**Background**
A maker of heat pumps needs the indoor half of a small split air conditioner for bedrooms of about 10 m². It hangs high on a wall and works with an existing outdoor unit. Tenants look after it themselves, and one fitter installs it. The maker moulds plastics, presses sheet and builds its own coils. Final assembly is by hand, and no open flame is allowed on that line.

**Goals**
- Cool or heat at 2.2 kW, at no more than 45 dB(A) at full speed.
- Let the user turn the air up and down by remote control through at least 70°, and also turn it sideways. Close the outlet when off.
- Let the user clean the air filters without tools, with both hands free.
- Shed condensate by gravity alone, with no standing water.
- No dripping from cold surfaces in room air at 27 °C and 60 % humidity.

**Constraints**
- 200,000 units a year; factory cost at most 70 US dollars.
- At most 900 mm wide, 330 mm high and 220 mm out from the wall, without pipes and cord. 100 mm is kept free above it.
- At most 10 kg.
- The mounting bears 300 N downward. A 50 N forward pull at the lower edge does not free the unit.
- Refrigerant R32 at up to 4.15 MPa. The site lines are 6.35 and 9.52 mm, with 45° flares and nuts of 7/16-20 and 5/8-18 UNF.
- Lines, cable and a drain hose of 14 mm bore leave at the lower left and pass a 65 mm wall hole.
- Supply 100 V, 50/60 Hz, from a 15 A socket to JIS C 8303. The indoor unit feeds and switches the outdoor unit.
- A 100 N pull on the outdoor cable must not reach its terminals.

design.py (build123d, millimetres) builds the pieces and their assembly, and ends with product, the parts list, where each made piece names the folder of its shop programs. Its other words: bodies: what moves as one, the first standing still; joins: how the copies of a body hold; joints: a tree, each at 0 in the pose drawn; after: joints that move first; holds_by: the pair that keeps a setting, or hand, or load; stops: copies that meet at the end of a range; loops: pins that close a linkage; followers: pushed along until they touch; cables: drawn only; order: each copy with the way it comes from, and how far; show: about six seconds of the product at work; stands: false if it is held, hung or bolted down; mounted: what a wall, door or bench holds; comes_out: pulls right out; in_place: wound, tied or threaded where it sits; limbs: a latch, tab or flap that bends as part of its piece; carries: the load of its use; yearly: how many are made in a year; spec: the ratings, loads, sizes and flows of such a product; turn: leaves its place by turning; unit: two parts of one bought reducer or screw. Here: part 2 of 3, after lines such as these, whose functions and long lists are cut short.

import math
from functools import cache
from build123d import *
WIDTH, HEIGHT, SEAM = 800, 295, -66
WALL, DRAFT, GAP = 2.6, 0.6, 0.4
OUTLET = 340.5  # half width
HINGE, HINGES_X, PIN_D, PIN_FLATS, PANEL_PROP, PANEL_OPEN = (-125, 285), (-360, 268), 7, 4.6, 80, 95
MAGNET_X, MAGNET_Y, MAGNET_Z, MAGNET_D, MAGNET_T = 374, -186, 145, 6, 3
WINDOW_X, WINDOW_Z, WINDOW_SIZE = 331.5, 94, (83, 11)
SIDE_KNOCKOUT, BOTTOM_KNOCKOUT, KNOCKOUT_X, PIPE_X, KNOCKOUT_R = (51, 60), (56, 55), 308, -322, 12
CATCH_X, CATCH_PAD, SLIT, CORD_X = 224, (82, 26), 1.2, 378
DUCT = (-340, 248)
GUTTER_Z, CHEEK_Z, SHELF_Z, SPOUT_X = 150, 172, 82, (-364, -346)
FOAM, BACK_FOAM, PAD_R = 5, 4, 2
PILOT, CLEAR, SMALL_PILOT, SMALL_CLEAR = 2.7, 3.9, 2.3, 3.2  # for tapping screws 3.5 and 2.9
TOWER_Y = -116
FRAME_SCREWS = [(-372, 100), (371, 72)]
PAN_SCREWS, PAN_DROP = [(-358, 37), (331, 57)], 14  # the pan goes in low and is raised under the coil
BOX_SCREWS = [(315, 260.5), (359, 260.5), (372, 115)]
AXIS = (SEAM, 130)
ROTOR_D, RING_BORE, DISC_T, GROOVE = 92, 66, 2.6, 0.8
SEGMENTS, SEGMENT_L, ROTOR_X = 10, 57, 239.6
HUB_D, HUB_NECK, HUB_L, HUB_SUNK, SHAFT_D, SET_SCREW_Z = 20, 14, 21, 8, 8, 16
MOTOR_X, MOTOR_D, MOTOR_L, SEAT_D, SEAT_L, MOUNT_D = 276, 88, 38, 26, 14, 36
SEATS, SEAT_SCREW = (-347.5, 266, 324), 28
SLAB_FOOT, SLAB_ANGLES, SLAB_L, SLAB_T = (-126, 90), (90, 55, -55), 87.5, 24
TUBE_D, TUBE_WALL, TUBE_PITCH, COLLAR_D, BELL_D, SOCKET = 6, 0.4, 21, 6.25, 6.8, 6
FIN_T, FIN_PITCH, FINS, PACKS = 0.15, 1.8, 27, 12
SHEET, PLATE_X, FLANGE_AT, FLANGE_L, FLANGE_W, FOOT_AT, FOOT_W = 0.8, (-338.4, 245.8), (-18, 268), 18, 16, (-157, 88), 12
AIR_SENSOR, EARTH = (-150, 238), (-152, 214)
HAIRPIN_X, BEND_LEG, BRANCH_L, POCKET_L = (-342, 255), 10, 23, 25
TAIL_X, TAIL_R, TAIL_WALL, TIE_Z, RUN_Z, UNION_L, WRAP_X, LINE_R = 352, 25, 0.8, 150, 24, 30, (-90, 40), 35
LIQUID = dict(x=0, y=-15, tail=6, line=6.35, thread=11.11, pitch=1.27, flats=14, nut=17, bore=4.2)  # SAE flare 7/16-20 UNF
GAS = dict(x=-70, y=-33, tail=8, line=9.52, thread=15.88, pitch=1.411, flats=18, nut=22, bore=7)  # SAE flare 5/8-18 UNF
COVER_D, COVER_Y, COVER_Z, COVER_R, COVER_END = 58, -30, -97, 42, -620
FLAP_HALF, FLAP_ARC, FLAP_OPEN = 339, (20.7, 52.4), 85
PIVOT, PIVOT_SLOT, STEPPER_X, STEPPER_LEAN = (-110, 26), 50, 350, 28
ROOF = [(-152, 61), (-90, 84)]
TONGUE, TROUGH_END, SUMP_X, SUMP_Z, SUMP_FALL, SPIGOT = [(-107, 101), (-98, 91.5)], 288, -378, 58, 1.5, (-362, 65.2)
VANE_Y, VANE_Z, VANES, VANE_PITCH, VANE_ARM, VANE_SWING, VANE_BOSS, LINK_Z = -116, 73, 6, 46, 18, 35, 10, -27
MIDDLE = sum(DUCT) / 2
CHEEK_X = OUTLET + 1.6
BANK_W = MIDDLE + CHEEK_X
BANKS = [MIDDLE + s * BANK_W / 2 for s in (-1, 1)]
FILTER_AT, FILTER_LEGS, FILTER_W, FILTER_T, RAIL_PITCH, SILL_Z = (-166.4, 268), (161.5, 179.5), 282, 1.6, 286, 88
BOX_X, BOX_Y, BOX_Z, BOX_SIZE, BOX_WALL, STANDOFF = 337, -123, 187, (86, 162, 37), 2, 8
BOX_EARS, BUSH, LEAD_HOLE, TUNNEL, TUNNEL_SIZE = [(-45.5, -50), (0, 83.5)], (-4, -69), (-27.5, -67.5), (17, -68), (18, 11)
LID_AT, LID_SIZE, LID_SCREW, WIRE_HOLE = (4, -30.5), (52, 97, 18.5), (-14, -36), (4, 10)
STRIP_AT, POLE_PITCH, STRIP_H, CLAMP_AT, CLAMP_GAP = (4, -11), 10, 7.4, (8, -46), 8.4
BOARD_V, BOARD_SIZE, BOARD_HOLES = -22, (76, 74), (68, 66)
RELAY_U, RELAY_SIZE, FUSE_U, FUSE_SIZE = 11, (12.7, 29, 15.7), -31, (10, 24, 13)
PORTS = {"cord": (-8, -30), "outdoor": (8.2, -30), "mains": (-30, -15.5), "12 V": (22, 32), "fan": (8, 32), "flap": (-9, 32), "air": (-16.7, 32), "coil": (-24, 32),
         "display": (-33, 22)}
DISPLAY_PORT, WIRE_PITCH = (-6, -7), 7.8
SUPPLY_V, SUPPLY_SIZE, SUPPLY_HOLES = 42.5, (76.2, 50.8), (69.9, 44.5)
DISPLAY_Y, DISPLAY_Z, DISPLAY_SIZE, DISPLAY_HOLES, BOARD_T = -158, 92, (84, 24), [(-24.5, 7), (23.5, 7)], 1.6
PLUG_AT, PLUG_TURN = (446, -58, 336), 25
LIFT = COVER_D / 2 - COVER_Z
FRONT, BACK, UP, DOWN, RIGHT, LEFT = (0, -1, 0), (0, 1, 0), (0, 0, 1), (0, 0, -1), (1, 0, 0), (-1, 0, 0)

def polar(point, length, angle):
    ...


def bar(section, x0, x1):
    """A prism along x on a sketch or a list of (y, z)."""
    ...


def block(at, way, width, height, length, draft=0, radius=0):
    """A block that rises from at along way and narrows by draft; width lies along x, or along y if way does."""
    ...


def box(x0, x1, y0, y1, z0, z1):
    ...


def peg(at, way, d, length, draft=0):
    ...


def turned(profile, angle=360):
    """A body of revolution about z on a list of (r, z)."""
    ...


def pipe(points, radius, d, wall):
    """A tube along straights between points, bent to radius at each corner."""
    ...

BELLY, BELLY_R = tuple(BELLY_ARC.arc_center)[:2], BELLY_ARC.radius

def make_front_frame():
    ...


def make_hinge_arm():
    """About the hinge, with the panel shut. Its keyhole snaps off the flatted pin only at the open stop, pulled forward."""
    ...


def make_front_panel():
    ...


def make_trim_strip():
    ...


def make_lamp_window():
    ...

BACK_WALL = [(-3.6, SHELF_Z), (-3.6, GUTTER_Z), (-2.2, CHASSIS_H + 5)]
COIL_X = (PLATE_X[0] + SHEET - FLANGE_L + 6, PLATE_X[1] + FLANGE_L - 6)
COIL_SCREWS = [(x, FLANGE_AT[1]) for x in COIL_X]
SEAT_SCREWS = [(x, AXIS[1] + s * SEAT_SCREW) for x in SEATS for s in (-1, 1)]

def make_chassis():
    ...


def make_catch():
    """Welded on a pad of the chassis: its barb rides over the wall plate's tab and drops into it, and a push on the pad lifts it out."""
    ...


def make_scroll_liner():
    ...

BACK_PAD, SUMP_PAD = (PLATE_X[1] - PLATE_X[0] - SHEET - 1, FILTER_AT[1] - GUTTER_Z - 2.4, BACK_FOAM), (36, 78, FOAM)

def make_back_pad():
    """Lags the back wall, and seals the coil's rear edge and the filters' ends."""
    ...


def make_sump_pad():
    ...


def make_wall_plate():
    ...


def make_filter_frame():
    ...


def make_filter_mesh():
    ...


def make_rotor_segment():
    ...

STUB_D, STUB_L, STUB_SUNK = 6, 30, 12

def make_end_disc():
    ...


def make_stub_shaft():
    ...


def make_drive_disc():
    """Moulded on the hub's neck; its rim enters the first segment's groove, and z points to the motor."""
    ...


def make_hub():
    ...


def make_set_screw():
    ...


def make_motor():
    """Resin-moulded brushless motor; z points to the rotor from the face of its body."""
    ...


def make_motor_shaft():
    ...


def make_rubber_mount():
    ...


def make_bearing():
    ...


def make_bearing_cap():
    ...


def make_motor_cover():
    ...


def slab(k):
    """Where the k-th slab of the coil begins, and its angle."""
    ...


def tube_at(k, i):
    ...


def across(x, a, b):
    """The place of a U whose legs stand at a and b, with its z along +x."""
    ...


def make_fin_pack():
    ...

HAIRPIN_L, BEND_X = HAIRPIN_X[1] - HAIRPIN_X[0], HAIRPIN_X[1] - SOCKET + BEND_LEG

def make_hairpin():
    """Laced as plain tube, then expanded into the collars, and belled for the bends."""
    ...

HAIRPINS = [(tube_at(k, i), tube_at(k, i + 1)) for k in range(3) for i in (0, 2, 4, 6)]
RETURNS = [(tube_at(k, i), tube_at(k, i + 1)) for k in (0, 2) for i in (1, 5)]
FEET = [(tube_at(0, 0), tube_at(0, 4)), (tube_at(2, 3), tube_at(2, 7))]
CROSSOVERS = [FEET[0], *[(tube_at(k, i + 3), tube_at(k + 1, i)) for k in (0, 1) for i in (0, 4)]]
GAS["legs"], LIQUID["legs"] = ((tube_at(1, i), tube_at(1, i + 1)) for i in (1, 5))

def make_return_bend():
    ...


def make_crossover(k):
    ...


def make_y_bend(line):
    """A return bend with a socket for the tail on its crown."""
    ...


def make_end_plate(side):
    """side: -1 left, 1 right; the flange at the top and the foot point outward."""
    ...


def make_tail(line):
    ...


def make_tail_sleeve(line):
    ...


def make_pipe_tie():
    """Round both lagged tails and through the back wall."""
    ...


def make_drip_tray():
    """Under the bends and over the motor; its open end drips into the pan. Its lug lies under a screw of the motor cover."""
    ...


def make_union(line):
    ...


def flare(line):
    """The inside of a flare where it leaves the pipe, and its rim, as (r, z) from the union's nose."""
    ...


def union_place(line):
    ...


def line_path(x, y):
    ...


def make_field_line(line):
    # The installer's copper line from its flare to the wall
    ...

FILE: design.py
def make_flare_nut(line):
    (bore, z0), _ = flare(line)
    r, hole = line["thread"] / 2, bore + 0.9
    with BuildPart() as nut:
        with BuildSketch(Plane.XY.offset(-8)):
            RegularPolygon(line["nut"] / 2, 6, major_radius=False)
        extrude(amount=19)
        add(turned([(0, -8), (hole, -8), (hole, z0 - 0.2), (r, z0 - 0.2 + r - hole), (r, 11), (0, 11)]), mode=Mode.SUBTRACT)
    return nut.part


def make_pipe_cover():
    return pipe([(PIPE_X, COVER_Y, 2), (PIPE_X, COVER_Y, COVER_Z), (COVER_END, COVER_Y, COVER_Z)], COVER_R, COVER_D, 8.5)

def make_line_sleeve(line):
    """The installer's line comes lagged; below the chassis the pipe cover takes over."""
    sleeve = pipe(line_path(WRAP_X[0], line["y"])[:3], LINE_R, line["line"] + 2 * FOAM, FOAM)
    return split(sleeve, Plane.XY.offset(2))


def make_joint_wrap():
    """Foam tape round both flare joints, drawn tight on the pipes at its ends."""
    (x0, x1), y = WRAP_X, (GAS["y"] + LIQUID["y"]) / 2 - 1.5
    with BuildPart() as wrap:
        add(block((x0, y, RUN_Z), RIGHT, 46, 30, x1 - x0, radius=14))
        add(block((x0 + 3, y, RUN_Z), RIGHT, 40, 24, x1 - x0 - 6, radius=11), mode=Mode.SUBTRACT)
        for line in (GAS, LIQUID):
            add([peg((x0, line["y"], RUN_Z), RIGHT, 0.96 * line["line"], 3), peg((x1, line["y"], RUN_Z), LEFT, 0.96 * line["tail"], 3)], mode=Mode.SUBTRACT)
    return wrap.part


HOSE_Y, HOSE_D = -26, 16
HOSE = [(SPIGOT[0], SEAM + 4, SPIGOT[1]), (SPIGOT[0], HOSE_Y, SPIGOT[1]), (SPIGOT[0], HOSE_Y, 38), (PIPE_X - 12, HOSE_Y, 12), (PIPE_X - 12, HOSE_Y, COVER_Z + 9),
        (COVER_END, HOSE_Y, COVER_Z + 6)]


def make_drain_hose():
    return pipe(HOSE, HOSE_D, HOSE_D, 1)


def make_hose_sleeve():
    return pipe([(SPIGOT[0], SEAM + 14, SPIGOT[1]), *HOSE[1:4], (*HOSE[3][:2], 2)], HOSE_D, HOSE_D + 7.8, 4)


def make_hose_clip():
    with BuildPart() as clip:
        add([peg((0, 0, 0), UP, HOSE_D + 1.5, 7), *(box(x - 0.4, x + 0.4, 6, 14, 1, 6) for x in (-4, 4))])
        add(peg((0, 0, 0), UP, HOSE_D - 0.1, 7), mode=Mode.SUBTRACT)
    return clip.part


def roof(y):
    (y0, z0), (y1, z1) = ROOF
    return z0 + (y - y0) * (z1 - z0) / (y1 - y0)


def pan_rib(section, x, way=DOWN):
    """A plate across the pan, drafted along way."""
    with BuildPart() as rib:
        add(bar(section, x - 3, x + 3))
        add(block((x, -110, 95 if way == DOWN else 55), way, 3.2, 200, 85, DRAFT), mode=Mode.INTERSECT)
    return rib.part


def pivot_slot(width, x0, x1, way):
    """A slot that ends round the flap's axis and opens up and forward (way 1), or down and back (-1)."""
    with BuildSketch() as slot:
        with Locations(Location(polar(PIVOT, 50 * way, 180 - PIVOT_SLOT), -PIVOT_SLOT)):
            SlotCenterToCenter(100, width)
    return bar(slot.sketch, x0, x1)


VANE_X = [bank + (k - (VANES - 1) / 2) * VANE_PITCH for bank in BANKS for k in range(VANES)]
STEPPER_SCREWS = [polar(polar(PIVOT, 8, 90 - STEPPER_LEAN), s * 17.5, -STEPPER_LEAN) for s in (-1, 1)]
UNDER_ROOF = [(y, roof(y) + 1) for y in (-90.5, -146)]
STRUT = [*UNDER_ROOF, (-140, 35.5), (-114, 21.5), (-108, 21), (-94.5, 35.5)]
FIN = [*UNDER_ROOF, (-145, 41), (-100, 50), (-91, 50)]
CHEEK = [(SEAM - 0.2, 88), (-107.5, 88), (-108, roof(-108) + 2), (-152, 62), (-149, 49), (-130, 28), (-108, 15), (-88, 18), (SEAM - 1, 34)]


def sump(inset):
    with BuildPart() as part:
        add(block(((SUMP_X - OUTLET - 1) / 2, -110, SHELF_Z - 2), DOWN, -OUTLET - 1 - SUMP_X - 2 * inset, 200, 30, DRAFT))
        rear = [(SEAM - 1.2 * inset, SUMP_Z + inset), (SEAM - inset, 90)] if inset else [(SEAM - 0.1, SUMP_Z), (SEAM, SPIGOT[1]), (SEAM - 0.25, 90)]
        add(bar([*rear, (-160 + inset, 90), (-150 + inset, SUMP_Z + SUMP_FALL + inset)], -WIDTH, 0), mode=Mode.INTERSECT)  # the floor falls to the outlet
    return part.part


def pan_lug(x, z):
    top, cheek = max(z + 7, SUMP_Z + 1), math.copysign(CHEEK_X, x)
    draft = block(((x - 7 + cheek) / 2, SEAM, top), DOWN, cheek - x + 7, 5.9 + 2 * (top - z) * math.tan(math.radians(DRAFT)), top - z + 7, DRAFT)
    return draft & box(-WIDTH, WIDTH, SEAM - 5, SEAM, 0, top)


def make_drain_pan():
    (y0, z0), (y1, z1) = ROOF
    front = [(y0, z0), (y0 - 8, 86.5), (y0 - 8, 88), (y0 - 5.8, 88), (y0 + 1.8, roof(y0 + 1.8) + WALL)]
    with BuildPart() as pan:
        add(bar([(y0, z0), (y1, z1), (y1, z1 + WALL), (y0, z0 + WALL)], -OUTLET - 1, OUTLET + 1))
        add(bar(front, COIL_X[0] - 4, TROUGH_END))
        for y, z in TONGUE:
            add(bar([(y + 0.3, roof(y) + 1), (y, z), (y - 1.8, z), (y - 2.1, roof(y - 2.1) + 1)], -OUTLET - 1, TROUGH_END))
        add(pan_rib([(y0 + 1, z0 + 1), (y0 - 6.5, 86), (TONGUE[0][0] - 1, 86), (TONGUE[0][0] - 1, roof(TONGUE[0][0]))], TROUGH_END, UP))
        add([pan_rib(STRUT, MIDDLE), pan_rib(FIN, MIDDLE + BANK_W), pan_rib(CHEEK, -CHEEK_X), pan_rib(CHEEK, CHEEK_X), sump(0)])
        add(sump(2.2), mode=Mode.SUBTRACT)
        add(bar([(y0 + 1.8, roof(y0 + 1.8) + WALL), (y0 - 4.5, 84), (-110, 84), (-110, roof(-110) + WALL)], -OUTLET - 8, -OUTLET + 2), mode=Mode.SUBTRACT)  # the trough empties into the sump
        with Locations(Location((SPIGOT[0], SEAM - 1, SPIGOT[1]), (-90, 0, 0))):
            add(turned([(0, 0), (7.15, 0), (7.15, 15), (7.4, 15), (6.7, 21), (0, 21)]))  # barbed for the hose's bore of 14
        add([*(peg((x, *FOOT_AT), DOWN, 6, 12) for x in COIL_X), peg((MIDDLE, *PIVOT), RIGHT, 4, 6), peg((-CHEEK_X, *PIVOT), LEFT, 10, 7),
             *(pan_lug(x, z) for x, z in PAN_SCREWS), *(peg((x, VANE_Y, VANE_Z), UP, 8.8, VANE_BOSS, DRAFT) for x in VANE_X)])
        add(pivot_slot(10.6, OUTLET - 1, STEPPER_X, -1), mode=Mode.SUBTRACT)
        add([peg((STEPPER_X, *point), LEFT, 6, STEPPER_X - CHEEK_X, -DRAFT) for point in STEPPER_SCREWS])
        add([peg((SPIGOT[0], SEAM + 20, SPIGOT[1]), FRONT, 11, 24, DRAFT), *(peg((x, *FOOT_AT), DOWN, SMALL_PILOT, 10) for x in COIL_X), peg((-OUTLET + 1, *PIVOT), LEFT, 5, 12),
             *(peg((x, SEAM, z), FRONT, CLEAR, 3) for x, z in PAN_SCREWS), *(peg((x, VANE_Y, VANE_Z + VANE_BOSS), DOWN, 5, VANE_BOSS + 3, -DRAFT) for x in VANE_X),
             *(peg((STEPPER_X, *point), LEFT, SMALL_PILOT, 11) for point in STEPPER_SCREWS)], mode=Mode.SUBTRACT)
    return pan.part


LINER_BED = [(ROOF[0][0] - 5.8, FOOT_AT[1]), *((y, roof(y) + WALL) for y in (ROOF[0][0] + 1.8, VANE_Y - 7))]


def make_pan_liner():
    """Lags the trough; between the end plates its lip presses on the fins, so that no air passes under the coil."""
    (y0, z0), (y1, z1), (y2, z2) = LINER_BED
    face, top = SLAB_FOOT[0] - SLAB_T + 1, SLAB_FOOT[1] + 4
    with BuildPart() as liner:
        add(bar([*LINER_BED, (y2 - 0.1, z2 + 4), (y1 + 4, z1 + 5.5), (face, top), (y0 + 0.5, top)], -WIDTH, WIDTH))
        add(block(((TROUGH_END - 2 - OUTLET) / 2, y1, z1), UP, TROUGH_END - 3 + OUTLET, 99, 40, DRAFT), mode=Mode.INTERSECT)
        add([block((x + s * 30, y0, z0), UP, 62, 30, 10, -DRAFT) for x, s in zip(PLATE_X, (-1, 1))] + [peg((COIL_X[1], *FOOT_AT), DOWN, 7.5, 15)], mode=Mode.SUBTRACT)
    return liner.part


def belly(inset, angle):
    return polar(BELLY, BELLY_R - inset, -90 - angle)


def make_flap():
    low, high = FLAP_ARC
    with BuildSketch() as blade:
        with BuildLine():
            for inset in (0, WALL):
                ThreePointArc(*(belly(inset, a) for a in (low, (low + high) / 2, high)))
            for a in FLAP_ARC:
                Line(belly(0, a), belly(WALL, a))
        make_face()
    with BuildSketch() as ear:
        Polygon(belly(2, low + 3), polar(PIVOT, 5, 90 - PIVOT_SLOT - 50), polar(PIVOT, 5, 140), belly(2, 36), belly(1.5, 30), align=None)
        with Locations(PIVOT):
            Circle(5)
    with BuildPart() as flap:
        add(bar(blade.sketch, -FLAP_HALF, FLAP_HALF))
        add([bar(ear.sketch, x, x + 2.2) for x in (-FLAP_HALF, MIDDLE + 2.4, FLAP_HALF - 2.2)])
        add(peg((FLAP_HALF, *PIVOT), RIGHT, 9, STEPPER_X - 4 - FLAP_HALF, DRAFT))
        add([peg((-FLAP_HALF, *PIVOT), RIGHT, 5.3, 3), pivot_slot(4.3, MIDDLE, MIDDLE + 6, 1)], mode=Mode.SUBTRACT)
        with Locations(STEPPER):
            add(make_stepper_shaft(0.03), mode=Mode.SUBTRACT)
    return flap.part


def make_pivot_pin():
    return turned([(0, -2), (4.5, -2), (4.5, 0), (2.58, 0), (2.46, 13), (2, 13.5), (0, 13.5)])


STEPPER = Location(Plane((STEPPER_X, *PIVOT), x_dir=(0, *polar((0, 0), 1, -STEPPER_LEAN)), z_dir=LEFT))


def make_stepper():
    """28 mm geared stepper; the ears' face is z = 0."""
    with BuildPart() as motor:
        add([peg((0, -8, 0), DOWN, 28, 19), peg((0, 0, 0), UP, 9, 1.5), box(-7.3, 7.3, -25, -15, -18, -1.5)])
        with BuildSketch():
            with Locations((0, -8)):
                SlotOverall(42, 7)
                with GridLocations(35, 0, 2, 1):
                    Circle(2.1, mode=Mode.SUBTRACT)
        extrude(amount=-0.8)
        Cylinder(2.55, 12, mode=Mode.SUBTRACT)
    return motor.part


def make_stepper_shaft(play=0):
    with BuildPart() as shaft:
        add(peg((0, 0, -5.5), UP, 5 + 2 * play, 15.5 + 10 * play))
        add([box(-3, 3, s * (1.5 + play), s * 3, 4, 11) for s in (-1, 1)], mode=Mode.SUBTRACT)
    return shaft.part


def snap_pin(d, length, grip=0):
    """A split pin with a barb, from z = 0 up; a band under the barb that stands grip proud makes its halves a friction spring."""
    r = d / 2
    with BuildPart() as pin:
        add(turned([(0, -1), (r, -1), (r, length - 3), (r + grip, length - 2), (r + grip, length), (r + grip + 0.3, length), (r - 0.4, length + 2.5), (0, length + 2.5)]))
        add([box(-d, d, -0.6, 0.6, 0.5, length + 3), *(box(s * 0.38 * d, s * d, -d, d, 0.5, length + 3) for s in (-1, 1))], mode=Mode.SUBTRACT)
    return pin.part


def make_vane():
    with BuildPart() as vane:
        add(bar([(-22, -10.5), (-4, -3), (-4, -1), (4, -1), (34, 6), (38, -28), (24, -30), (10, LINK_Z + 3), (-22, LINK_Z + 3)], -0.75, 0.75))
        add([snap_pin(4.8, VANE_BOSS + 0.2, 0.35), peg((0, 0, -1.6), UP, 7, 1.4)])
        with Locations(Location((0, -VANE_ARM, LINK_Z + 3), (0, 180, 0))):
            add(snap_pin(3.7, 3.2))
    return vane.part


LINK_L = BANK_W - 2 - 2 * VANE_ARM * math.sin(math.radians(VANE_SWING))


def make_vane_link():
    with BuildPart() as link:
        with BuildSketch():
            SlotOverall(LINK_L, 8)
            with GridLocations(VANE_PITCH, 0, VANES, 1):
                Circle(1.95, mode=Mode.SUBTRACT)
        extrude(amount=2.6)
        add(block((0, -3, 0), DOWN, 14, 2, 5, 1))  # finger tab
    return link.part


def corners(v, pitch):
    return [(a * pitch[0] / 2, v + b * pitch[1] / 2) for a in (-1, 1) for b in (-1, 1)]


BOARD_POSTS = corners(BOARD_V, BOARD_HOLES) + corners(SUPPLY_V, SUPPLY_HOLES)


STRIP_SCREWS, CLAMP_SCREWS = ([(u + s * 10, v) for s in (-1, 1)] for u, v in (STRIP_AT, CLAMP_AT))


def tunnel(grow):
    """The outdoor cable's way through the box, from its back to the terminals on its cover."""
    return block((*TUNNEL, BOX_SIZE[2]), DOWN, TUNNEL_SIZE[0] + 2 * grow, TUNNEL_SIZE[1] + 2 * grow, BOX_SIZE[2], -DRAFT, 3 + grow)

def make_control_box():
    """Drawn on its back: z points to the room."""
    w, h, depth = BOX_SIZE
    with BuildPart() as tray:
        add(block((0, 0, depth), DOWN, w, h, depth, DRAFT, 5))
        add(block((0, 0, depth), DOWN, w - 2 * BOX_WALL, h - 2 * BOX_WALL, depth - BOX_WALL, DRAFT, 3), mode=Mode.SUBTRACT)
        add([tunnel(1.6), *(peg((*p, BOX_WALL + STANDOFF), DOWN, 5.6, STANDOFF + 1, -DRAFT) for p in BOARD_POSTS), *(peg((*p, depth), DOWN, 7, 10, DRAFT) for p in BOX_EARS)])
        add([tunnel(0), *(peg((*p, z), DOWN, SMALL_PILOT, 8.6) for places, z in ((BOARD_POSTS, BOX_WALL + STANDOFF), (BOX_EARS, depth)) for p in places)], mode=Mode.SUBTRACT)
        with BuildSketch():
            with Locations(BUSH):
                Circle(7)
                Rectangle(14, 12.6, mode=Mode.INTERSECT)
            with Locations(LEAD_HOLE):
                Circle(8)
            with Locations(*[(x - BOX_X, z - BOX_Z) for x, z in BOX_SCREWS]):
                Circle(CLEAR / 2)
        extrude(amount=BOX_WALL, mode=Mode.SUBTRACT)
    return tray.part


def kerb(at, way, width, height, radius):
    """A low rim that locates a cover."""
    return block(at, way, width, height, 2, radius=radius) - block(at, way, width - 3, height - 3, 2, radius=radius - 1.5)


def make_box_cover():
    w, h, _ = BOX_SIZE
    posts = [*((p, CLAMP_GAP) for p in CLAMP_SCREWS), (LID_SCREW, LID_SIZE[2] - BOX_WALL)]
    with BuildPart() as cover:
        add([block((0, 0, 0), UP, w, h, BOX_WALL, radius=5), kerb((0, 0, 0), DOWN, w - 2 * BOX_WALL - 0.5, h - 2 * BOX_WALL - 0.5, 2.8),
             kerb((*LID_AT, BOX_WALL), UP, LID_SIZE[0] - 2 * BOX_WALL - 0.5, LID_SIZE[1] - 2 * BOX_WALL - 0.5, 2.8)])
        add([*(peg((*p, 0), UP, 7, BOX_WALL) for p in BOX_EARS), *(peg((*p, 0), DOWN, 6, 5.5, DRAFT) for p in STRIP_SCREWS),
             *(peg((*p, BOX_WALL + high), DOWN, 6, high, -DRAFT) for p, high in posts)])
        add([*(peg((*p, 0), UP, SMALL_CLEAR, BOX_WALL) for p in BOX_EARS), *(peg((*p, BOX_WALL), DOWN, SMALL_PILOT, 6.3) for p in STRIP_SCREWS),
             *(peg((*p, BOX_WALL + high), DOWN, SMALL_PILOT, high if high < 10 else 10) for p, high in posts),
             block((*TUNNEL, 0), UP, *TUNNEL_SIZE, BOX_WALL, radius=3), block((*WIRE_HOLE, 0), UP, 20, 5, BOX_WALL, radius=2)], mode=Mode.SUBTRACT)
    return cover.part

def make_terminal_lid():
    w, h, depth = LID_SIZE
    with BuildPart() as lid:
        add(block((*LID_AT, 0), UP, w, h, depth, DRAFT, 5))
        add([block((*LID_AT, 0), UP, w - 2 * BOX_WALL, h - 2 * BOX_WALL, depth - BOX_WALL, DRAFT, 3), peg((*LID_SCREW, 0), UP, SMALL_CLEAR, depth)], mode=Mode.SUBTRACT)
    return lid.part


def make_cable_clamp():
    """Its flat side grips a round cable of 9.2; turned over, its rib grips a flat one of 6.6 x 14."""
    with BuildPart() as clamp:
        add([block((0, 0, 0), UP, 27, 8, 3, DRAFT, 2), block((0, 0, 3), UP, 13, 3, 2.6, DRAFT)])
        add([peg((u - CLAMP_AT[0], 0, 0), UP, SMALL_CLEAR, 3) for u, _ in CLAMP_SCREWS], mode=Mode.SUBTRACT)
    return clamp.part


POLES = [(k - 1.5) * POLE_PITCH for k in range(4)]  # neutral, switched live, signal, earth


def make_terminal_strip():
    with BuildPart() as terminals:
        add([block((0, 0, 0), UP, 37, 5.6, 2.5), *(block((u, 0, 0), UP, POLE_PITCH - 1, 19, STRIP_H) for u in POLES), *(peg((u, v, 0), UP, 6.9, 15.5) for u in POLES for v in (-4.8, 4.8))])
        add([*(peg((u, -10, 3.9), BACK, 3.5, 20) for u in POLES), *(peg((u, v, 14), UP, 5.3, 2) for u in POLES for v in (-4.8, 4.8)),
             *(peg((k * POLE_PITCH, 0, 0), UP, SMALL_CLEAR, STRIP_H) for k in (-1, 0, 1))], mode=Mode.SUBTRACT)
    return terminals.part


def make_grommet(hole, bore, outside, flange, sheet):
    """The sheet lies from z = 0 up."""
    return turned([(r / 2, z) for r, z in ((bore, -flange), (outside, -flange), (outside, 0), (hole, 0), (hole, sheet), (outside, sheet), (outside, sheet + flange), (bore, sheet + flange))])


def make_ring_terminal():
    with BuildPart() as lug:
        add([peg((0, 0, 0), UP, 8, 1.6), box(0, 8, -2, 2, 0, 1.6), peg((7, 0, 2.15), RIGHT, 4.2, 7)])
        add([peg((0, 0, 0), UP, 4.3, 1.6), peg((8, 0, 2.15), RIGHT, 2.6, 6)], mode=Mode.SUBTRACT)
    return lug.part


def make_earth_screw():
    return turned([(0, -8), (1.55, -8), (2, -7.5), (2, 0), (4, 0), (4, 1.4), (2.5, 3.1), (0, 3.1)]) - [block((0, 0, 3.1), DOWN, *size, 2) for size in ((4, 0.8), (0.8, 4))]


def make_earth_washer():
    return extrude(Circle(4) - Circle(2.15), 0.5)


def make_earth_nut():
    return extrude(RegularPolygon(3.5, 6, major_radius=False) - Circle(2), 3.2)


def bare_board(size, holes):
    with BuildPart() as board:
        with BuildSketch():
            Rectangle(*size)
            with Locations(*holes):
                Circle(1.6, mode=Mode.SUBTRACT)
        extrude(amount=BOARD_T)
    return board.part


def make_control_board():
    u, v = PORTS["outdoor"]
    return bare_board(BOARD_SIZE, corners(0, BOARD_HOLES)) - [peg((u + k * WIRE_PITCH, v, 0), UP, 2.5, BOARD_T) for k in range(3)]


def make_power_relay():
    """Switches the outdoor unit's live core."""
    return block((0, 0, 0), UP, *RELAY_SIZE)


def make_fuse():
    """The indoor unit's own fuse in its covered holder."""
    return block((0, 0, 0), UP, *FUSE_SIZE)


def make_display_board():
    return bare_board(DISPLAY_SIZE, DISPLAY_HOLES)


def make_power_supply():
    with BuildPart() as supply:
        add(bare_board(SUPPLY_SIZE, corners(0, SUPPLY_HOLES)))
        add([box(-3, 18, -12, 16, BOARD_T, 25), box(-25, -15, -16, -4, BOARD_T, 18), peg((-12, 10, BOARD_T), UP, 13, 22), peg((24, 8, BOARD_T), UP, 8, 17)])
        add([box(s * 31.6, s * 37.6, -6, 6, BOARD_T, 11) for s in (-1, 1)])
    return supply.part


def make_cord_bush():
    with BuildPart() as bush:
        add(turned([(4, -10.8), (6.1, -10.8), (7.5, -2.1), (6.9, -2.1), (6.9, 0), (8.5, 0), (8.5, 7.2), (4, 7.2)]))
        add([box(-9, 9, s * flat, s * 9, -11, top) for s in (-1, 1) for flat, top in ((6.2, 0), (7.5, 8))], mode=Mode.SUBTRACT)
    return bush.part


def make_sensor_pocket():
    return peg((0, 0, 0), UP, TUBE_D, POCKET_L) - make_coil_sensor()


def make_coil_sensor():
    return peg((0, 0, 0), UP, TUBE_D - 2 * TUBE_WALL, POCKET_L)


def make_plug():
    """Angled plug with two flat blades 12.7 apart (JIS C 8303)."""
    with BuildPart() as plug:
        add(block((0, 0, 0), DOWN, 24, 26, 20, 4, 5))
        fillet(plug.edges().group_by(Axis.Z)[0], 2)
        add(peg((8, 0, -11), RIGHT, 14, 28, 6))
        for k in range(5):
            add(peg((17 + 3.6 * k, 0, -11), RIGHT, 16, 1.4) - peg((17 + 3.6 * k, 0, -11), RIGHT, 8, 1.4), mode=Mode.SUBTRACT)
        add([block((-1, s * 11.6, -10), (0, s, 0), 13, 7, 3, radius=1) for s in (-1, 1)], mode=Mode.SUBTRACT)  # finger recesses
        add([block((0, s * 6.35, 0), UP, 6.3, 1.5, 17) for s in (-1, 1)])
    return plug.part


def make_magnet():
    return peg((0, 0, 0), UP, MAGNET_D, MAGNET_T)


def make_screw(d, length):
    head, high = 0.95 * d, 0.83 * d
    with BuildPart() as screw:
        add(turned([(0, -length), (0.1 * d, -length), (d / 2, 0.8 * d - length), (d / 2, 0), (head, 0), (head, 0.55 * high), (0.65 * head, high), (0, high)]))
        add([block((0, 0, high), DOWN, *size, 0.5 * d) for size in ((d, 0.2 * d), (0.2 * d, d))], mode=Mode.SUBTRACT)
    return screw.part


def at(x=0, y=0, z=0, turn=(0, 0, 0)):
    """A place in the unit, which hangs so that the pipe cover's underside is at z = 0."""
    return Location((x, y, z + LIFT), turn)


def spot(x, y, z):
    return [x, y, z + LIFT]


def facing(x, y, z):
    """z toward the room, y up."""
    return at(x, y, z, (90, 0, 0))


def on_axis(x, way, spin=0):
    """On the fan's axis, z along way and y toward the room."""
    return at() * Location(Plane((x, *AXIS), x_dir=(0, 0, way[0]), z_dir=way)) * Rot(0, 0, spin)


ROTOR_END = ROTOR_X - SEGMENTS * SEGMENT_L
HUB_X = ROTOR_X + DISC_T - HUB_SUNK
BOARD_Y = BOX_Y - BOX_WALL - STANDOFF
COVER_FACE = BOX_Y - BOX_SIZE[2]
TERMINAL_Y = COVER_FACE - BOX_WALL
POCKET = (HAIRPIN_X[1] - SOCKET, *polar(tube_at(2, 1), (BELL_D + TUBE_D) / 2, SLAB_ANGLES[2] - 90))
PLATE_FACE = PLATE_X[1] + SHEET
BACK_LEAN = math.degrees(math.atan2(BACK_WALL[2][1] - BACK_WALL[1][1], BACK_WALL[2][0] - BACK_WALL[1][0]))
SUMP_LEAN = math.degrees(math.atan2(SUMP_FALL, SEAM - 0.1 + 150))


def in_box(u, v, y):
    return facing(BOX_X + u, y, BOX_Z + v)


if __name__ == "__main__":
    screw, small, pack, hairpin, bend, segment = make_screw(3.5, 13), make_screw(2.9, 9.5), make_fin_pack(), make_hairpin(), make_return_bend(), make_rotor_segment()
    mount, vane, link, magnet, filter_frame, mesh = make_rubber_mount(), make_vane(), make_vane_link(), make_magnet(), make_filter_frame(), make_filter_mesh()
    arm, catch, foot, strip_screw = make_hinge_arm(), make_catch(), make_crossover(0), make_screw(2.9, 13)
    filters = [at(MIDDLE + s * RAIL_PITCH / 2, *FILTER_AT, (45, 0, 0)) for s in (-1, 1)]
    slabs = [(point, polar(point, 1, angle)) for point, angle in map(slab, range(3))]
    assembly = Compound(children=[
        at() * make_chassis(),  # Chassis-1
        *[at(x) * catch for x in (-CATCH_X, CATCH_X)],  # Catch
        at() * make_scroll_liner(),  # Scroll liner-1
        at(0, *BACK_WALL[1], (BACK_LEAN, 0, 0)) * Pos((sum(PLATE_X) + SHEET) / 2, 2 + BACK_PAD[1] / 2) * make_back_pad(),  # Back pad-1
        at() * make_wall_plate(),  # Wall plate-1
        at() * make_front_frame(),  # Front frame-1
        at() * make_front_panel(),  # Front panel-1
        *[at(x, *HINGE) * arm for x in HINGES_X],  # Hinge arm
        at() * make_trim_strip(),  # Trim strip-1
        at() * make_lamp_window(),  # Lamp window-1
        *[facing(s * MAGNET_X, y, MAGNET_Z) * magnet for y in (MAGNET_Y + MAGNET_T, MAGNET_Y - 0.1) for s in (-1, 1)],  # Magnet
        *[place * filter_frame for place in filters],  # Filter frame
        *[place * mesh for place in filters],  # Filter mesh
        *[on_axis(ROTOR_X - k * SEGMENT_L, LEFT, 4 * k) * segment for k in range(SEGMENTS)],  # Rotor segment
        on_axis(ROTOR_END, LEFT) * make_end_disc(),  # End disc-1
        on_axis(ROTOR_END - DISC_T + STUB_SUNK, LEFT) * make_stub_shaft(),  # Stub shaft-1
        on_axis(ROTOR_X, RIGHT) * make_drive_disc(),  # Drive disc-1
        on_axis(HUB_X, RIGHT, 90) * make_hub(),  # Hub-1
        facing(HUB_X + SET_SCREW_Z, AXIS[0] - 9, AXIS[1]) * make_set_screw(),  # Set screw-1
        on_axis(MOTOR_X, LEFT) * make_motor(),  # Fan motor-1
        on_axis(MOTOR_X, LEFT, 90) * make_motor_shaft(),  # Fan motor shaft-1
        *[on_axis(x, way) * mount for x, way in ((DUCT[0] + 2, LEFT), (MOTOR_X, LEFT), (MOTOR_X + MOTOR_L, RIGHT))],  # Rubber mount
        on_axis(DUCT[0] + 2, LEFT) * make_bearing(),  # Bearing-1
        on_axis(SEATS[0], RIGHT) * make_bearing_cap(),  # Bearing cap-1
        on_axis(SEATS[1], RIGHT) * make_motor_cover(),  # Motor cover-1
        *[at() * across(PLATE_X[0] + SHEET + 0.8 + k * FINS * FIN_PITCH, *ends) * pack for ends in slabs for k in range(PACKS)],  # Fin pack
        *[at() * across(HAIRPIN_X[0], *ends) * hairpin for ends in HAIRPINS],  # Hairpin
        *[at() * across(BEND_X, *ends) * bend for ends in RETURNS],  # Return bend
        at() * across(BEND_X, *LIQUID["legs"]) * make_y_bend(LIQUID),  # Liquid Y-1
        at() * across(BEND_X, *GAS["legs"]) * make_y_bend(GAS),  # Gas Y-1
        *[at() * across(BEND_X, *ends) * foot for ends in FEET],  # Foot crossover
        at() * across(BEND_X, *CROSSOVERS[1]) * make_crossover(1),  # Inner knee crossover-1
        at() * across(BEND_X, *CROSSOVERS[2]) * make_crossover(2),  # Outer knee crossover-1
        at() * across(BEND_X, *CROSSOVERS[3]) * make_crossover(3),  # Inner ridge crossover-1
        at() * across(BEND_X, *CROSSOVERS[4]) * make_crossover(4),  # Outer ridge crossover-1
        at() * make_end_plate(-1),  # Left end plate-1
        at() * make_end_plate(1),  # Right end plate-1
        at() * make_tail(LIQUID),  # Liquid tail-1
        at() * make_tail(GAS),  # Gas tail-1
        at() * make_tail_sleeve(LIQUID),  # Liquid sleeve-1
        at() * make_tail_sleeve(GAS),  # Gas sleeve-1
        at(TAIL_X, 0, TIE_Z) * make_pipe_tie(),  # Pipe tie-1
        at() * union_place(LIQUID) * make_union(LIQUID),  # Liquid union-1
        at() * union_place(GAS) * make_union(GAS),  # Gas union-1
        at() * union_place(LIQUID) * make_flare_nut(LIQUID),  # Liquid flare nut-1
        at() * union_place(GAS) * make_flare_nut(GAS),  # Gas flare nut-1
        at() * make_field_line(LIQUID),  # Liquid line-1
        at() * make_field_line(GAS),  # Gas line-1
        at() * make_joint_wrap(),  # Joint wrap-1
        at() * make_line_sleeve(LIQUID),  # Liquid line sleeve-1
        at() * make_line_sleeve(GAS),  # Gas line sleeve-1
        at() * make_pipe_cover(),  # Pipe cover-1
        at(*POCKET, (0, 90, 0)) * make_sensor_pocket(),  # Sensor pocket-1
        at(*POCKET, (0, 90, 0)) * make_coil_sensor(),  # Coil sensor-1
        at(PLATE_X[1], *AIR_SENSOR, (0, 90, 0)) * make_grommet(8, 5, 12, 1.8, SHEET),  # Sensor grommet-1
        at(PLATE_FACE + 3, *AIR_SENSOR, (0, -90, 0)) * make_coil_sensor(),  # Air sensor-1
        at(PLATE_FACE, *EARTH, (0, 90, 0)) * make_ring_terminal(),  # Earth terminal-1
        at(PLATE_FACE + 1.6, *EARTH, (0, 90, 0)) * make_earth_screw(),  # Earth screw-1
        at(PLATE_X[1], *EARTH, (0, -90, 0)) * make_earth_washer(),  # Earth washer-1
        at(PLATE_X[1] - 0.5, *EARTH, (0, -90, 0)) * make_earth_nut(),  # Earth nut-1
        at() * make_drip_tray(),  # Drip tray-1
        at() * make_drain_pan(),  # Drain pan-1
        at() * make_pan_liner(),  # Pan liner-1
        at(-CHEEK_X - 2 - SUMP_PAD[0] / 2, SEAM - 0.1, SUMP_Z, (-SUMP_LEAN, 0, 0)) * Pos(0, -3.9 - SUMP_PAD[1] / 2, -FOAM) * make_sump_pad(),  # Sump pad-1
        at() * make_drain_hose(),  # Drain hose-1
        facing(SPIGOT[0], SEAM + 12, SPIGOT[1]) * make_hose_clip(),  # Hose clip-1
        at() * make_hose_sleeve(),  # Hose sleeve-1
        at() * make_flap(),  # Flap-1
        at(-OUTLET - 8.6, *PIVOT, (0, 90, 0)) * make_pivot_pin(),  # Pivot pin-1
        at() * STEPPER * make_stepper(),  # Flap motor-1
        at() * STEPPER * make_stepper_shaft(),  # Flap motor shaft-1
        *[at(x, VANE_Y, VANE_Z) * vane for x in VANE_X],  # Vane
        *[at(x, VANE_Y - VANE_ARM, VANE_Z + LINK_Z) * link for x in BANKS],  # Vane link
        in_box(0, 0, BOX_Y) * make_control_box(),  # Control box-1
        in_box(0, 0, COVER_FACE) * make_box_cover(),  # Box cover-1
        in_box(0, BOARD_V, BOARD_Y) * make_control_board(),  # Control board-1
        in_box(RELAY_U, BOARD_V, BOARD_Y - BOARD_T) * make_power_relay(),  # Power relay-1
        in_box(FUSE_U, BOARD_V, BOARD_Y - BOARD_T) * make_fuse(),  # Fuse-1
        in_box(0, SUPPLY_V, BOARD_Y) * make_power_supply(),  # Power supply-1
        in_box(*BUSH, BOX_Y) * Rot(180, 0, 0) * make_cord_bush(),  # Cord bush-1
        in_box(*LEAD_HOLE, BOX_Y) * make_grommet(16, 12, 21, 2, BOX_WALL),  # Lead grommet-1
        in_box(*STRIP_AT, TERMINAL_Y) * make_terminal_strip(),  # Terminal strip-1
        in_box(*CLAMP_AT, TERMINAL_Y - CLAMP_GAP) * make_cable_clamp(),  # Cable clamp-1

        in_box(0, 0, TERMINAL_Y) * make_terminal_lid(),  # Terminal lid-1
        facing(WINDOW_X, DISPLAY_Y, DISPLAY_Z) * make_display_board(),  # Display board-1
        at(*PLUG_AT, (0, 0, PLUG_TURN)) * make_plug(),  # Plug-1
        *[facing(x, SEAM - (5 if (x, z) == SEAT_SCREWS[3] else 3), z) * screw for x, z in SEAT_SCREWS + PAN_SCREWS],  # Screw
        *[facing(x, FLANGE_AT[0] - SHEET, z) * screw for x, z in COIL_SCREWS],  # Screw
        *[facing(x, y - 2, z) * screw for places, y in ((BOX_SCREWS, BOX_Y), (FRAME_SCREWS, TOWER_Y)) for x, z in places],  # Screw
        *[in_box(*point, TERMINAL_Y - STRIP_H) * strip_screw for point in STRIP_SCREWS],  # Strip screw
        *[in_box(*point, BOARD_Y - BOARD_T) * small for point in BOARD_POSTS],  # Small screw
        *[in_box(*point, TERMINAL_Y) * small for point in BOX_EARS],  # Small screw
        *[at(STEPPER_X + 0.8, *point, (0, 90, 0)) * small for point in STEPPER_SCREWS],  # Small screw
        *[at(WINDOW_X + u, DISPLAY_Y, DISPLAY_Z + v, (-90, 0, 0)) * small for u, v in DISPLAY_HOLES],  # Small screw
        *[at(x, FOOT_AT[0], FOOT_AT[1] + SHEET) * small for x in COIL_X],  # Small screw
        *[in_box(*point, TERMINAL_Y - CLAMP_GAP - 3) * small for point in CLAMP_SCREWS],  # Small screw
        in_box(*LID_SCREW, TERMINAL_Y - LID_SIZE[2]) * small,  # Small screw-19
    ])


def copies(name, first, last=None):
    return [f"{name}-{k}" for k in (range(first, last + 1) if last else range(1, first + 1))]


def made(material, finish, *names, **more):
    return {name: {"folder": name.lower().replace(" ", "_"), "material": material, "finish": finish, **more} for name in names}


def bought(what, material, finish, grams, **more):
    return {"bought": what, "material": material, "finish": finish, "grams": grams, **more}


def put(names, way=None, travel=30):
    return {"put": [names] if isinstance(names, str) else names, **({"from": way, "travel": travel} if way else {})}


def hairpin_of(point):
    return f"Hairpin-{next(k for k, ends in enumerate(HAIRPINS) if point in ends) + 1}"


def field_line(line):
    return f"flared copper refrigerant line {line['line']} x 0.8 with nut and foam lagging"


def flare_thread(line, male):
    return [{"male": male, "d": line["thread"], "pitch": line["pitch"], "from": [0, 0, 4], "to": [0, 0, 11]}]

def cable(d, finish, *points):
    """Through points of the unit; at each it heads from the one before to the one after."""
    ways = [Vector(b) - Vector(a) for a, b in zip([points[0], *points], [*points[1:], points[-1]])]
    return {"d": d, "finish": finish, "through": [["unit", spot(*point), [round(v, 2) for v in way.normalized()]] for point, way in zip(points, ways)]}


def port(name, along=0):
    x, z = BOX_X + PORTS[name][0], BOX_Z + BOARD_V + PORTS[name][1]
    return (x, z - along) if name in ("mains", "display") else (x + along, z)


def pair(finish, points, name, pitch, height=6):
    return [cable(1.5, colour, *((a + 0.8 * s, b, c + 0.8 * s) for a, b, c in points), (u, BOARD_Y - max(18, height + 5), v), (u, BOARD_Y - BOARD_T - height, v))
            for s, colour, (u, v) in zip((-1, 1), (finish, "black plastic"), (port(name), port(name, pitch)))]


def through(point, *depths):
    return [(BOX_X + point[0], y, BOX_Z + point[1]) for y in depths]


def into_box(u, v):
    return *through((LEAD_HOLE[0] + u, LEAD_HOLE[1] + v), BOX_Y + 6, BOX_Y - 1, BOARD_Y - 11), (BOX_X + LEAD_HOLE[0] + u + 6, BOARD_Y - 20, 134)


def pole(k, side):
    """Into a pole of the terminal strip, from below (-1) or from above (1)."""
    return [(BOX_X + STRIP_AT[0] + POLES[k], TERMINAL_Y - 3.9, BOX_Z + STRIP_AT[1] + side * v) for v in (13, 5)]


def to_strip(k):
    return *through((WIRE_HOLE[0] + 0.45 * POLES[k], WIRE_HOLE[1]), COVER_FACE + 5, TERMINAL_Y - 2), *pole(k, 1)


CLAMP_END = (BOX_X + CLAMP_AT[0], TERMINAL_Y - 4.6, BOX_Z + CLAMP_AT[1] + 9)
CORD = [*((*polar(PLUG_AT, length, PLUG_TURN), PLUG_AT[2] - 11) for length in (36, 44)), (516, -40, 302), (531, -42, 257), (509, -10, 163), (486, -10, 69), (461, -10, 20),
        (433, -10, -16), (400, -8, -17), (CORD_X, -5, 1), (CORD_X, -8, 16), (383, -22, 70), (385, -26, 95), (386, -42, 126), (366, -72, 134), (338, -96, 123),
        *through(BUSH, BOX_Y + 12, BOX_Y, BOARD_Y - 2), *((port("cord", 3.75)[0], BOARD_Y - 7, port("cord")[1] - v) for v in (9, 3))]
OUTDOOR = [(COVER_END, -43, COVER_Z), (PIPE_X - COVER_R, -43, COVER_Z), (PIPE_X, -43, COVER_Z + COVER_R), (PIPE_X, -43, -10), (PIPE_X + 12, -51, 8), (PIPE_X + 45, -54, 9), (PIPE_X + 80, -54, 9),
           (300, -54, 9), (335, -54, 9), (368, -52, 20), (376, -50, 55), (376, -50, 86), (362, -86, 103), *through(TUNNEL, BOX_Y + 14, BOX_Y, COVER_FACE + 8, TERMINAL_Y - 1),
           (BOX_X + CLAMP_AT[0] + 3, TERMINAL_Y - 6, BOX_Z + CLAMP_AT[1] - 11), (CLAMP_END[0], CLAMP_END[1], CLAMP_END[2] - 9), CLAMP_END]
SUPPLY_PORTS = [[(BOX_X + s * 34.6, BOARD_Y - h, BOX_Z + SUPPLY_V) for h in (11, 23)] for s in (-1, 1)]
BEHIND_BOX = [(291, -128, 196), (293, -118, 180), (304, -118, 140)]
CORES = ["white plastic", "black plastic", "red plastic", "green plastic"]
WHITE, FAN_MOTOR, FLAP_MOTOR = "#efede4 plastic", "brushless fan motor 12 V 20 W, 1350 rpm, resin-moulded, d 88, shaft 8 mm", "louvre stepper motor 12 V 1.5 W, self-holding gear 1:64, can 28, shaft 5"
CROSSOVER_NAMES = ["Foot crossover", "Inner knee crossover", "Outer knee crossover", "Inner ridge crossover", "Outer ridge crossover"]
LINES = {"Liquid": LIQUID, "Gas": GAS}
BENDS = {**dict(zip([*copies("Return bend", 4), "Foot crossover-2", *(f"{name}-1" for name in CROSSOVER_NAMES)], [*RETURNS, FEET[1], *CROSSOVERS])),
         **{f"{name} Y-1": line["legs"] for name, line in LINES.items()}}
SEGMENT_NAMES, PLATES = copies("Rotor segment", SEGMENTS), ["Left end plate-1", "Right end plate-1"]
RINGS = ["Drive disc-1", *SEGMENT_NAMES, "End disc-1"]
LEADERS = (1, VANES + 1)

product = {
    "name": "Wall-mounted split air conditioner, indoor unit",
    "yearly": 200000,
    "pieces": {
        **made("HIPS", WHITE, "Front frame", "Front panel", "Hinge arm"),
        **made("HIPS", "#d9d6c5 plastic", "Chassis", "Catch"),
        **made("foam", "light grey foam", "Scroll liner", "Pan liner", "Back pad", "Sump pad"),  # closed-cell polyethylene
        **made("HIPS", "#aaa8a2 plastic", "Trim strip"),
        **made("HIPS", "#f3f1ea plastic", "Lamp window"),  # a translucent grade that passes infrared
        **made("HIPS", "#2b2b2b plastic", "Drain pan", "Drip tray", "Motor cover", "Bearing cap"),
        **made("ABS", WHITE, "Flap"),
        **made("ABS V0", "dark grey plastic", "Control box", "Box cover", "Terminal lid", "Cable clamp"),
        **made("PP", "#2b2b2b plastic", "Vane", flexible=True),
        **made("PP", "#2b2b2b plastic", "Vane link"),
        **made("PP", "#30343a plastic", "Filter frame", flexible=True),
        **made("SAN", "black plastic", "Rotor segment", "End disc", "Drive disc"),  # glass-filled
        **made("acetal (POM)", "white plastic", "Bearing", "Pivot pin"),
        **made("rubber EPDM", "black rubber", "Rubber mount"),
        **made("galvanised steel DX51D", "zinc steel", "Wall plate", "Left end plate", "Right end plate"),
        **made("aluminium 1050-H14", "aluminium", "Fin pack"),
        **made("copper", "copper", "Hairpin", set=True),
        **made("copper", "copper", "Return bend", *CROSSOVER_NAMES, "Liquid tail", "Gas tail", "Sensor pocket"),
        **made("brass C360", "brass", "Hub", threads=[{"male": False, "d": 4, "pitch": 0.7, "from": [SHAFT_D / 2, 0, SET_SCREW_Z], "to": [HUB_D / 2, 0, SET_SCREW_Z]}]),
        **made("FR4", "green circuit board", "Control board", "Display board"),
        **{k: v for name, line in LINES.items() for k, v in {
            **made("brass CW617N", "brass", f"{name} union", threads=flare_thread(line, True)),
            f"{name} Y": bought(f"copper three-way return bend 6 x 21 with a socket of {line['tail']}", "copper", "copper", 5),
            f"{name} sleeve": bought(f"slit foam pipe insulation, bore {line['tail']}, wall {FOAM}", "foam", "light grey foam", 5),
            f"{name} line": bought(field_line(line), "copper", "copper", round(13.7 * line["line"])),
            f"{name} line sleeve": bought(field_line(line), "foam", "light grey foam", 3),
            f"{name} flare nut": bought(field_line(line), "brass", "brass", 2 * line["nut"], threads=flare_thread(line, False))}.items()},
        "Filter mesh": bought("woven PP filter mesh, 50 threads an inch", "PP", "#20242a plastic", 5, flexible=True),
        "Fan motor": bought(FAN_MOTOR, "polyester resin, steel and copper", "light grey plastic", 800),
        "Fan motor shaft": bought(FAN_MOTOR, "steel", "steel", 30),
        "Flap motor": bought(FLAP_MOTOR, "zinc steel", "zinc steel", 40),
        "Flap motor shaft": bought(FLAP_MOTOR, "steel", "steel", 2),
        "Power relay": bought("circuit board relay, coil 12 V, contact 16 A 250 V, 29 x 12.7 x 15.7", "PBT and copper", "black plastic", 13),
        "Fuse": bought("covered circuit board fuse holder with ceramic fuse 5 x 20, 2 A time-lag, 250 V", "pa6 and copper", "black plastic", 4),
        "Power supply": bought("open frame power supply 100 to 240 V to 12 V, 2.5 A, 30 W", "circuit board", "green circuit board", 68),
        "Cord bush": bought("strain relief bushing, hole 14 x 12.6, round cord 8", "pa6", "black plastic", 2.1),
        "Lead grommet": bought("rubber grommet for a 16 mm hole, 16 x 12, 2 mm panel", "rubber", "black rubber", 1.4, flexible=True),
        "Sensor grommet": bought("rubber grommet for an 8 mm hole, 8 x 5, 1 mm panel", "rubber", "black rubber", 0.5, flexible=True),
        "Terminal strip": bought("terminal strip, 4 poles, 4 mm2, 450 V, 32 A", "pa6", "white plastic", 15),
        "Earth terminal": bought("bare ring terminal 2.5 mm2, M4", "copper, tinned", "tin", 1.2),
        "Pipe tie": bought("nylon cable tie 4.8 wide, trimmed", "pa6", "white plastic", 1, flexible=True),
        "Hose clip": bought("spring band hose clip 16", "spring steel", "zinc steel", 3, flexible=True),
        "Plug": bought("angled mains plug 125 V 15 A, two flat blades, on a 1 m cord", "pvc", "#dcc39a plastic", 30),
        "Coil sensor": bought("NTC thermistor probe 10 k, 5 x 25", "copper", "copper", 3),
        "Air sensor": bought("NTC thermistor probe 10 k, 5 x 25", "epoxy", "black plastic", 2),
        "Hose sleeve": bought("slit foam pipe insulation, bore 16, wall 4", "foam", "light grey foam", 1),
        "Joint wrap": bought("foam insulating tape 3 thick, a band wound over both flare joints", "foam", "light grey foam", 5),
        "Drain hose": bought("corrugated drain hose, bore 14", "polyethylene", "light grey plastic", 25, flexible=True, tube=16),
        "Pipe cover": bought("pipe wrapping tape, a band wound over foam, 58 across", "foam", "#e3b47c plastic", 30),
        "Stub shaft": {"bought": "ISO2338 6x30", "material": "stainless steel 304"},
        "Set screw": {"bought": "ISO4026 M4x6"},
        "Magnet": {"bought": "MAGNET 6x3"},
        "Screw": {"bought": "TAPPING 3.5x13"},
        "Small screw": {"bought": "TAPPING 2.9x9.5"},
        "Strip screw": {"bought": "TAPPING 2.9x13"},
        "Earth screw": {"bought": "ISO7045 M4x8"},
        "Earth washer": bought("toothed lock washer DIN 6797 A 4.3", "spring steel", "zinc steel", 0.15),
        "Earth nut": {"bought": "ISO4032 M4"},
    },
    "bodies": {
        "unit": ["Chassis-1"],
        "rotor": [*RINGS, "Stub shaft-1", "Hub-1", "Set screw-1", "Fan motor shaft-1"],
        "flap": ["Flap-1", "Flap motor shaft-1"],
        "panel": ["Front panel-1", *copies("Hinge arm", 2), "Trim strip-1", "Lamp window-1", "Magnet-3", "Magnet-4"],
        **{f"vane {k}": [f"Vane-{k}"] for k in range(1, 2 * VANES + 1)},
        **{f"link {k}": [f"Vane link-{k}"] for k in (1, 2)},
        **{f"filter {k}": [f"Filter frame-{k}", f"Filter mesh-{k}"] for k in (1, 2)},
    },
    "joins": [
        *[[f"Fin pack-{k * PACKS + i + 1}", f"Hairpin-{4 * k + j + 1}", "crimp"] for k in range(3) for i in range(PACKS) for j in range(4)],  # the tubes are expanded into the collars
        *[[plate, name, "crimp"] for plate in PLATES for name in copies("Hairpin", 12)],
        *[[name, hairpin_of(end), "solder"] for name, ends in BENDS.items() for end in ends],  # torch-brazed, as are tails, unions and pocket
        *[[f"{name} tail-1", other, "solder"] for name in LINES for other in (f"{name} Y-1", f"{name} union-1")],
        ["Sensor pocket-1", hairpin_of(tube_at(2, 1)), "solder"], ["Coil sensor-1", "Sensor pocket-1", "crimp"],
        ["Sensor grommet-1", PLATES[1], "snap"], ["Air sensor-1", "Sensor grommet-1", "press"],
        *[[a, b, "weld"] for a, b in zip(RINGS, RINGS[1:])],  # ultrasonic, as are arms, catches, trim, window and mesh
        *[[f"{name}-{k}", on, "weld"] for name, on in (("Hinge arm", "Front panel-1"), ("Catch", "Chassis-1")) for k in (1, 2)],
        ["Scroll liner-1", "Chassis-1", "glue"], ["Back pad-1", "Chassis-1", "glue"], ["Pan liner-1", "Drain pan-1", "glue"], ["Sump pad-1", "Drain pan-1", "glue"],
        ["Drive disc-1", "Hub-1", "overmould"], ["End disc-1", "Stub shaft-1", "overmould"],
        ["Trim strip-1", "Front panel-1", "weld"], ["Lamp window-1", "Front panel-1", "weld"],
        *[[f"Filter mesh-{k}", f"Filter frame-{k}", "weld"] for k in (1, 2)],
        *[[f"Magnet-{k}", "Front frame-1" if k < 3 else "Front panel-1", "glue"] for k in (1, 2, 3, 4)],
        ["Bearing-1", "Rubber mount-1", "press"], ["Fan motor-1", "Rubber mount-2", "press"], ["Fan motor-1", "Rubber mount-3", "press"],
        ["Rubber mount-1", "Bearing cap-1", "clamp"], ["Rubber mount-2", "Motor cover-1", "clamp"], ["Rubber mount-3", "Motor cover-1", "clamp"],
        ["Pivot pin-1", "Drain pan-1", "press"], ["Drain hose-1", "Drain pan-1", "press"], ["Hose clip-1", "Drain hose-1", "clamp"],
        ["Cord bush-1", "Control box-1", "snap"], ["Lead grommet-1", "Control box-1", "snap"],
        ["Power relay-1", "Control board-1", "solder"], ["Fuse-1", "Control board-1", "solder"],  # wave-soldered, without flame
        ["Front frame-1", "Chassis-1", "snap"], *[[name, "Front frame-1", "snap"] for name in copies("Hinge arm", 2)], *[["Wall plate-1", name, "snap"] for name in copies("Catch", 2)],
        *[[f"{name} sleeve-1", f"{name} tail-1", "press"] for name in LINES], ["Hose sleeve-1", "Drain hose-1", "press"],
        ["Pipe tie-1", "Gas sleeve-1", "tie"], ["Pipe tie-1", "Chassis-1", "tie"], ["Joint wrap-1", "Gas flare nut-1", "tie"], ["Pipe cover-1", "Drain hose-1", "tie"],
    ],
    "joints": [
        {"name": "fan", "type": "hinge", "on": "unit", "moves": "rotor", "at": spot(0, *AXIS), "axis": LEFT},
        {"name": "flap", "type": "hinge", "on": "unit", "moves": "flap", "at": spot(0, *PIVOT), "axis": RIGHT, "range": [0, FLAP_OPEN], "holds_by": ["Flap motor shaft-1", "Flap motor-1"]},
        {"name": "panel", "type": "hinge", "on": "unit", "moves": "panel", "at": spot(0, *HINGE), "axis": LEFT, "range": [0, PANEL_OPEN], "holds_by": ["detent 1", "Front frame-1"]},
        *[{"name": f"vane {k}", "type": "hinge", "on": "unit", "moves": f"vane {k}", "at": spot(x, VANE_Y, VANE_Z), "axis": UP,
           **({"range": [-VANE_SWING, VANE_SWING], "holds_by": [f"Vane-{k}", "Drain pan-1"]} if k in LEADERS else {})} for k, x in enumerate(VANE_X, 1)],
        *[{"name": f"link {j}", "type": "hinge", "on": f"vane {k}", "moves": f"link {j}", "at": spot(VANE_X[k - 1], VANE_Y - VANE_ARM, VANE_Z + LINK_Z), "axis": UP} for j, k in enumerate(LEADERS, 1)],
        *[{"name": f"filter {k}", "type": "slide", "on": "unit", "moves": f"filter {k}", "at": spot(x, *FILTER_AT), "axis": FRONT, "range": [0, 160], "comes_out": True,
           "after": {"panel": PANEL_PROP}} for k, x in enumerate(BANKS, 1)],
    ],
    "loops": [{"between": [f"link {1 + (k > VANES)}", f"vane {k}"], "at": spot(x, VANE_Y - VANE_ARM, VANE_Z + LINK_Z), "axis": UP} for k, x in enumerate(VANE_X, 1) if k not in LEADERS],
    "stops": [
        *[{"joint": "flap", "at": end, "between": ["Flap-1", "Drain pan-1"]} for end in (0, FLAP_OPEN)],
        *[{"joint": "panel", "at": end, "between": [name, "Front frame-1"]} for end, name in ((0, "Front panel-1"), (PANEL_OPEN, "Hinge arm-1"))],
        *[{"joint": f"vane {k}", "at": s * VANE_SWING, "between": [f"Vane link-{j}", "Drain pan-1"]} for j, k in enumerate(LEADERS, 1) for s in (-1, 1)],
    ],
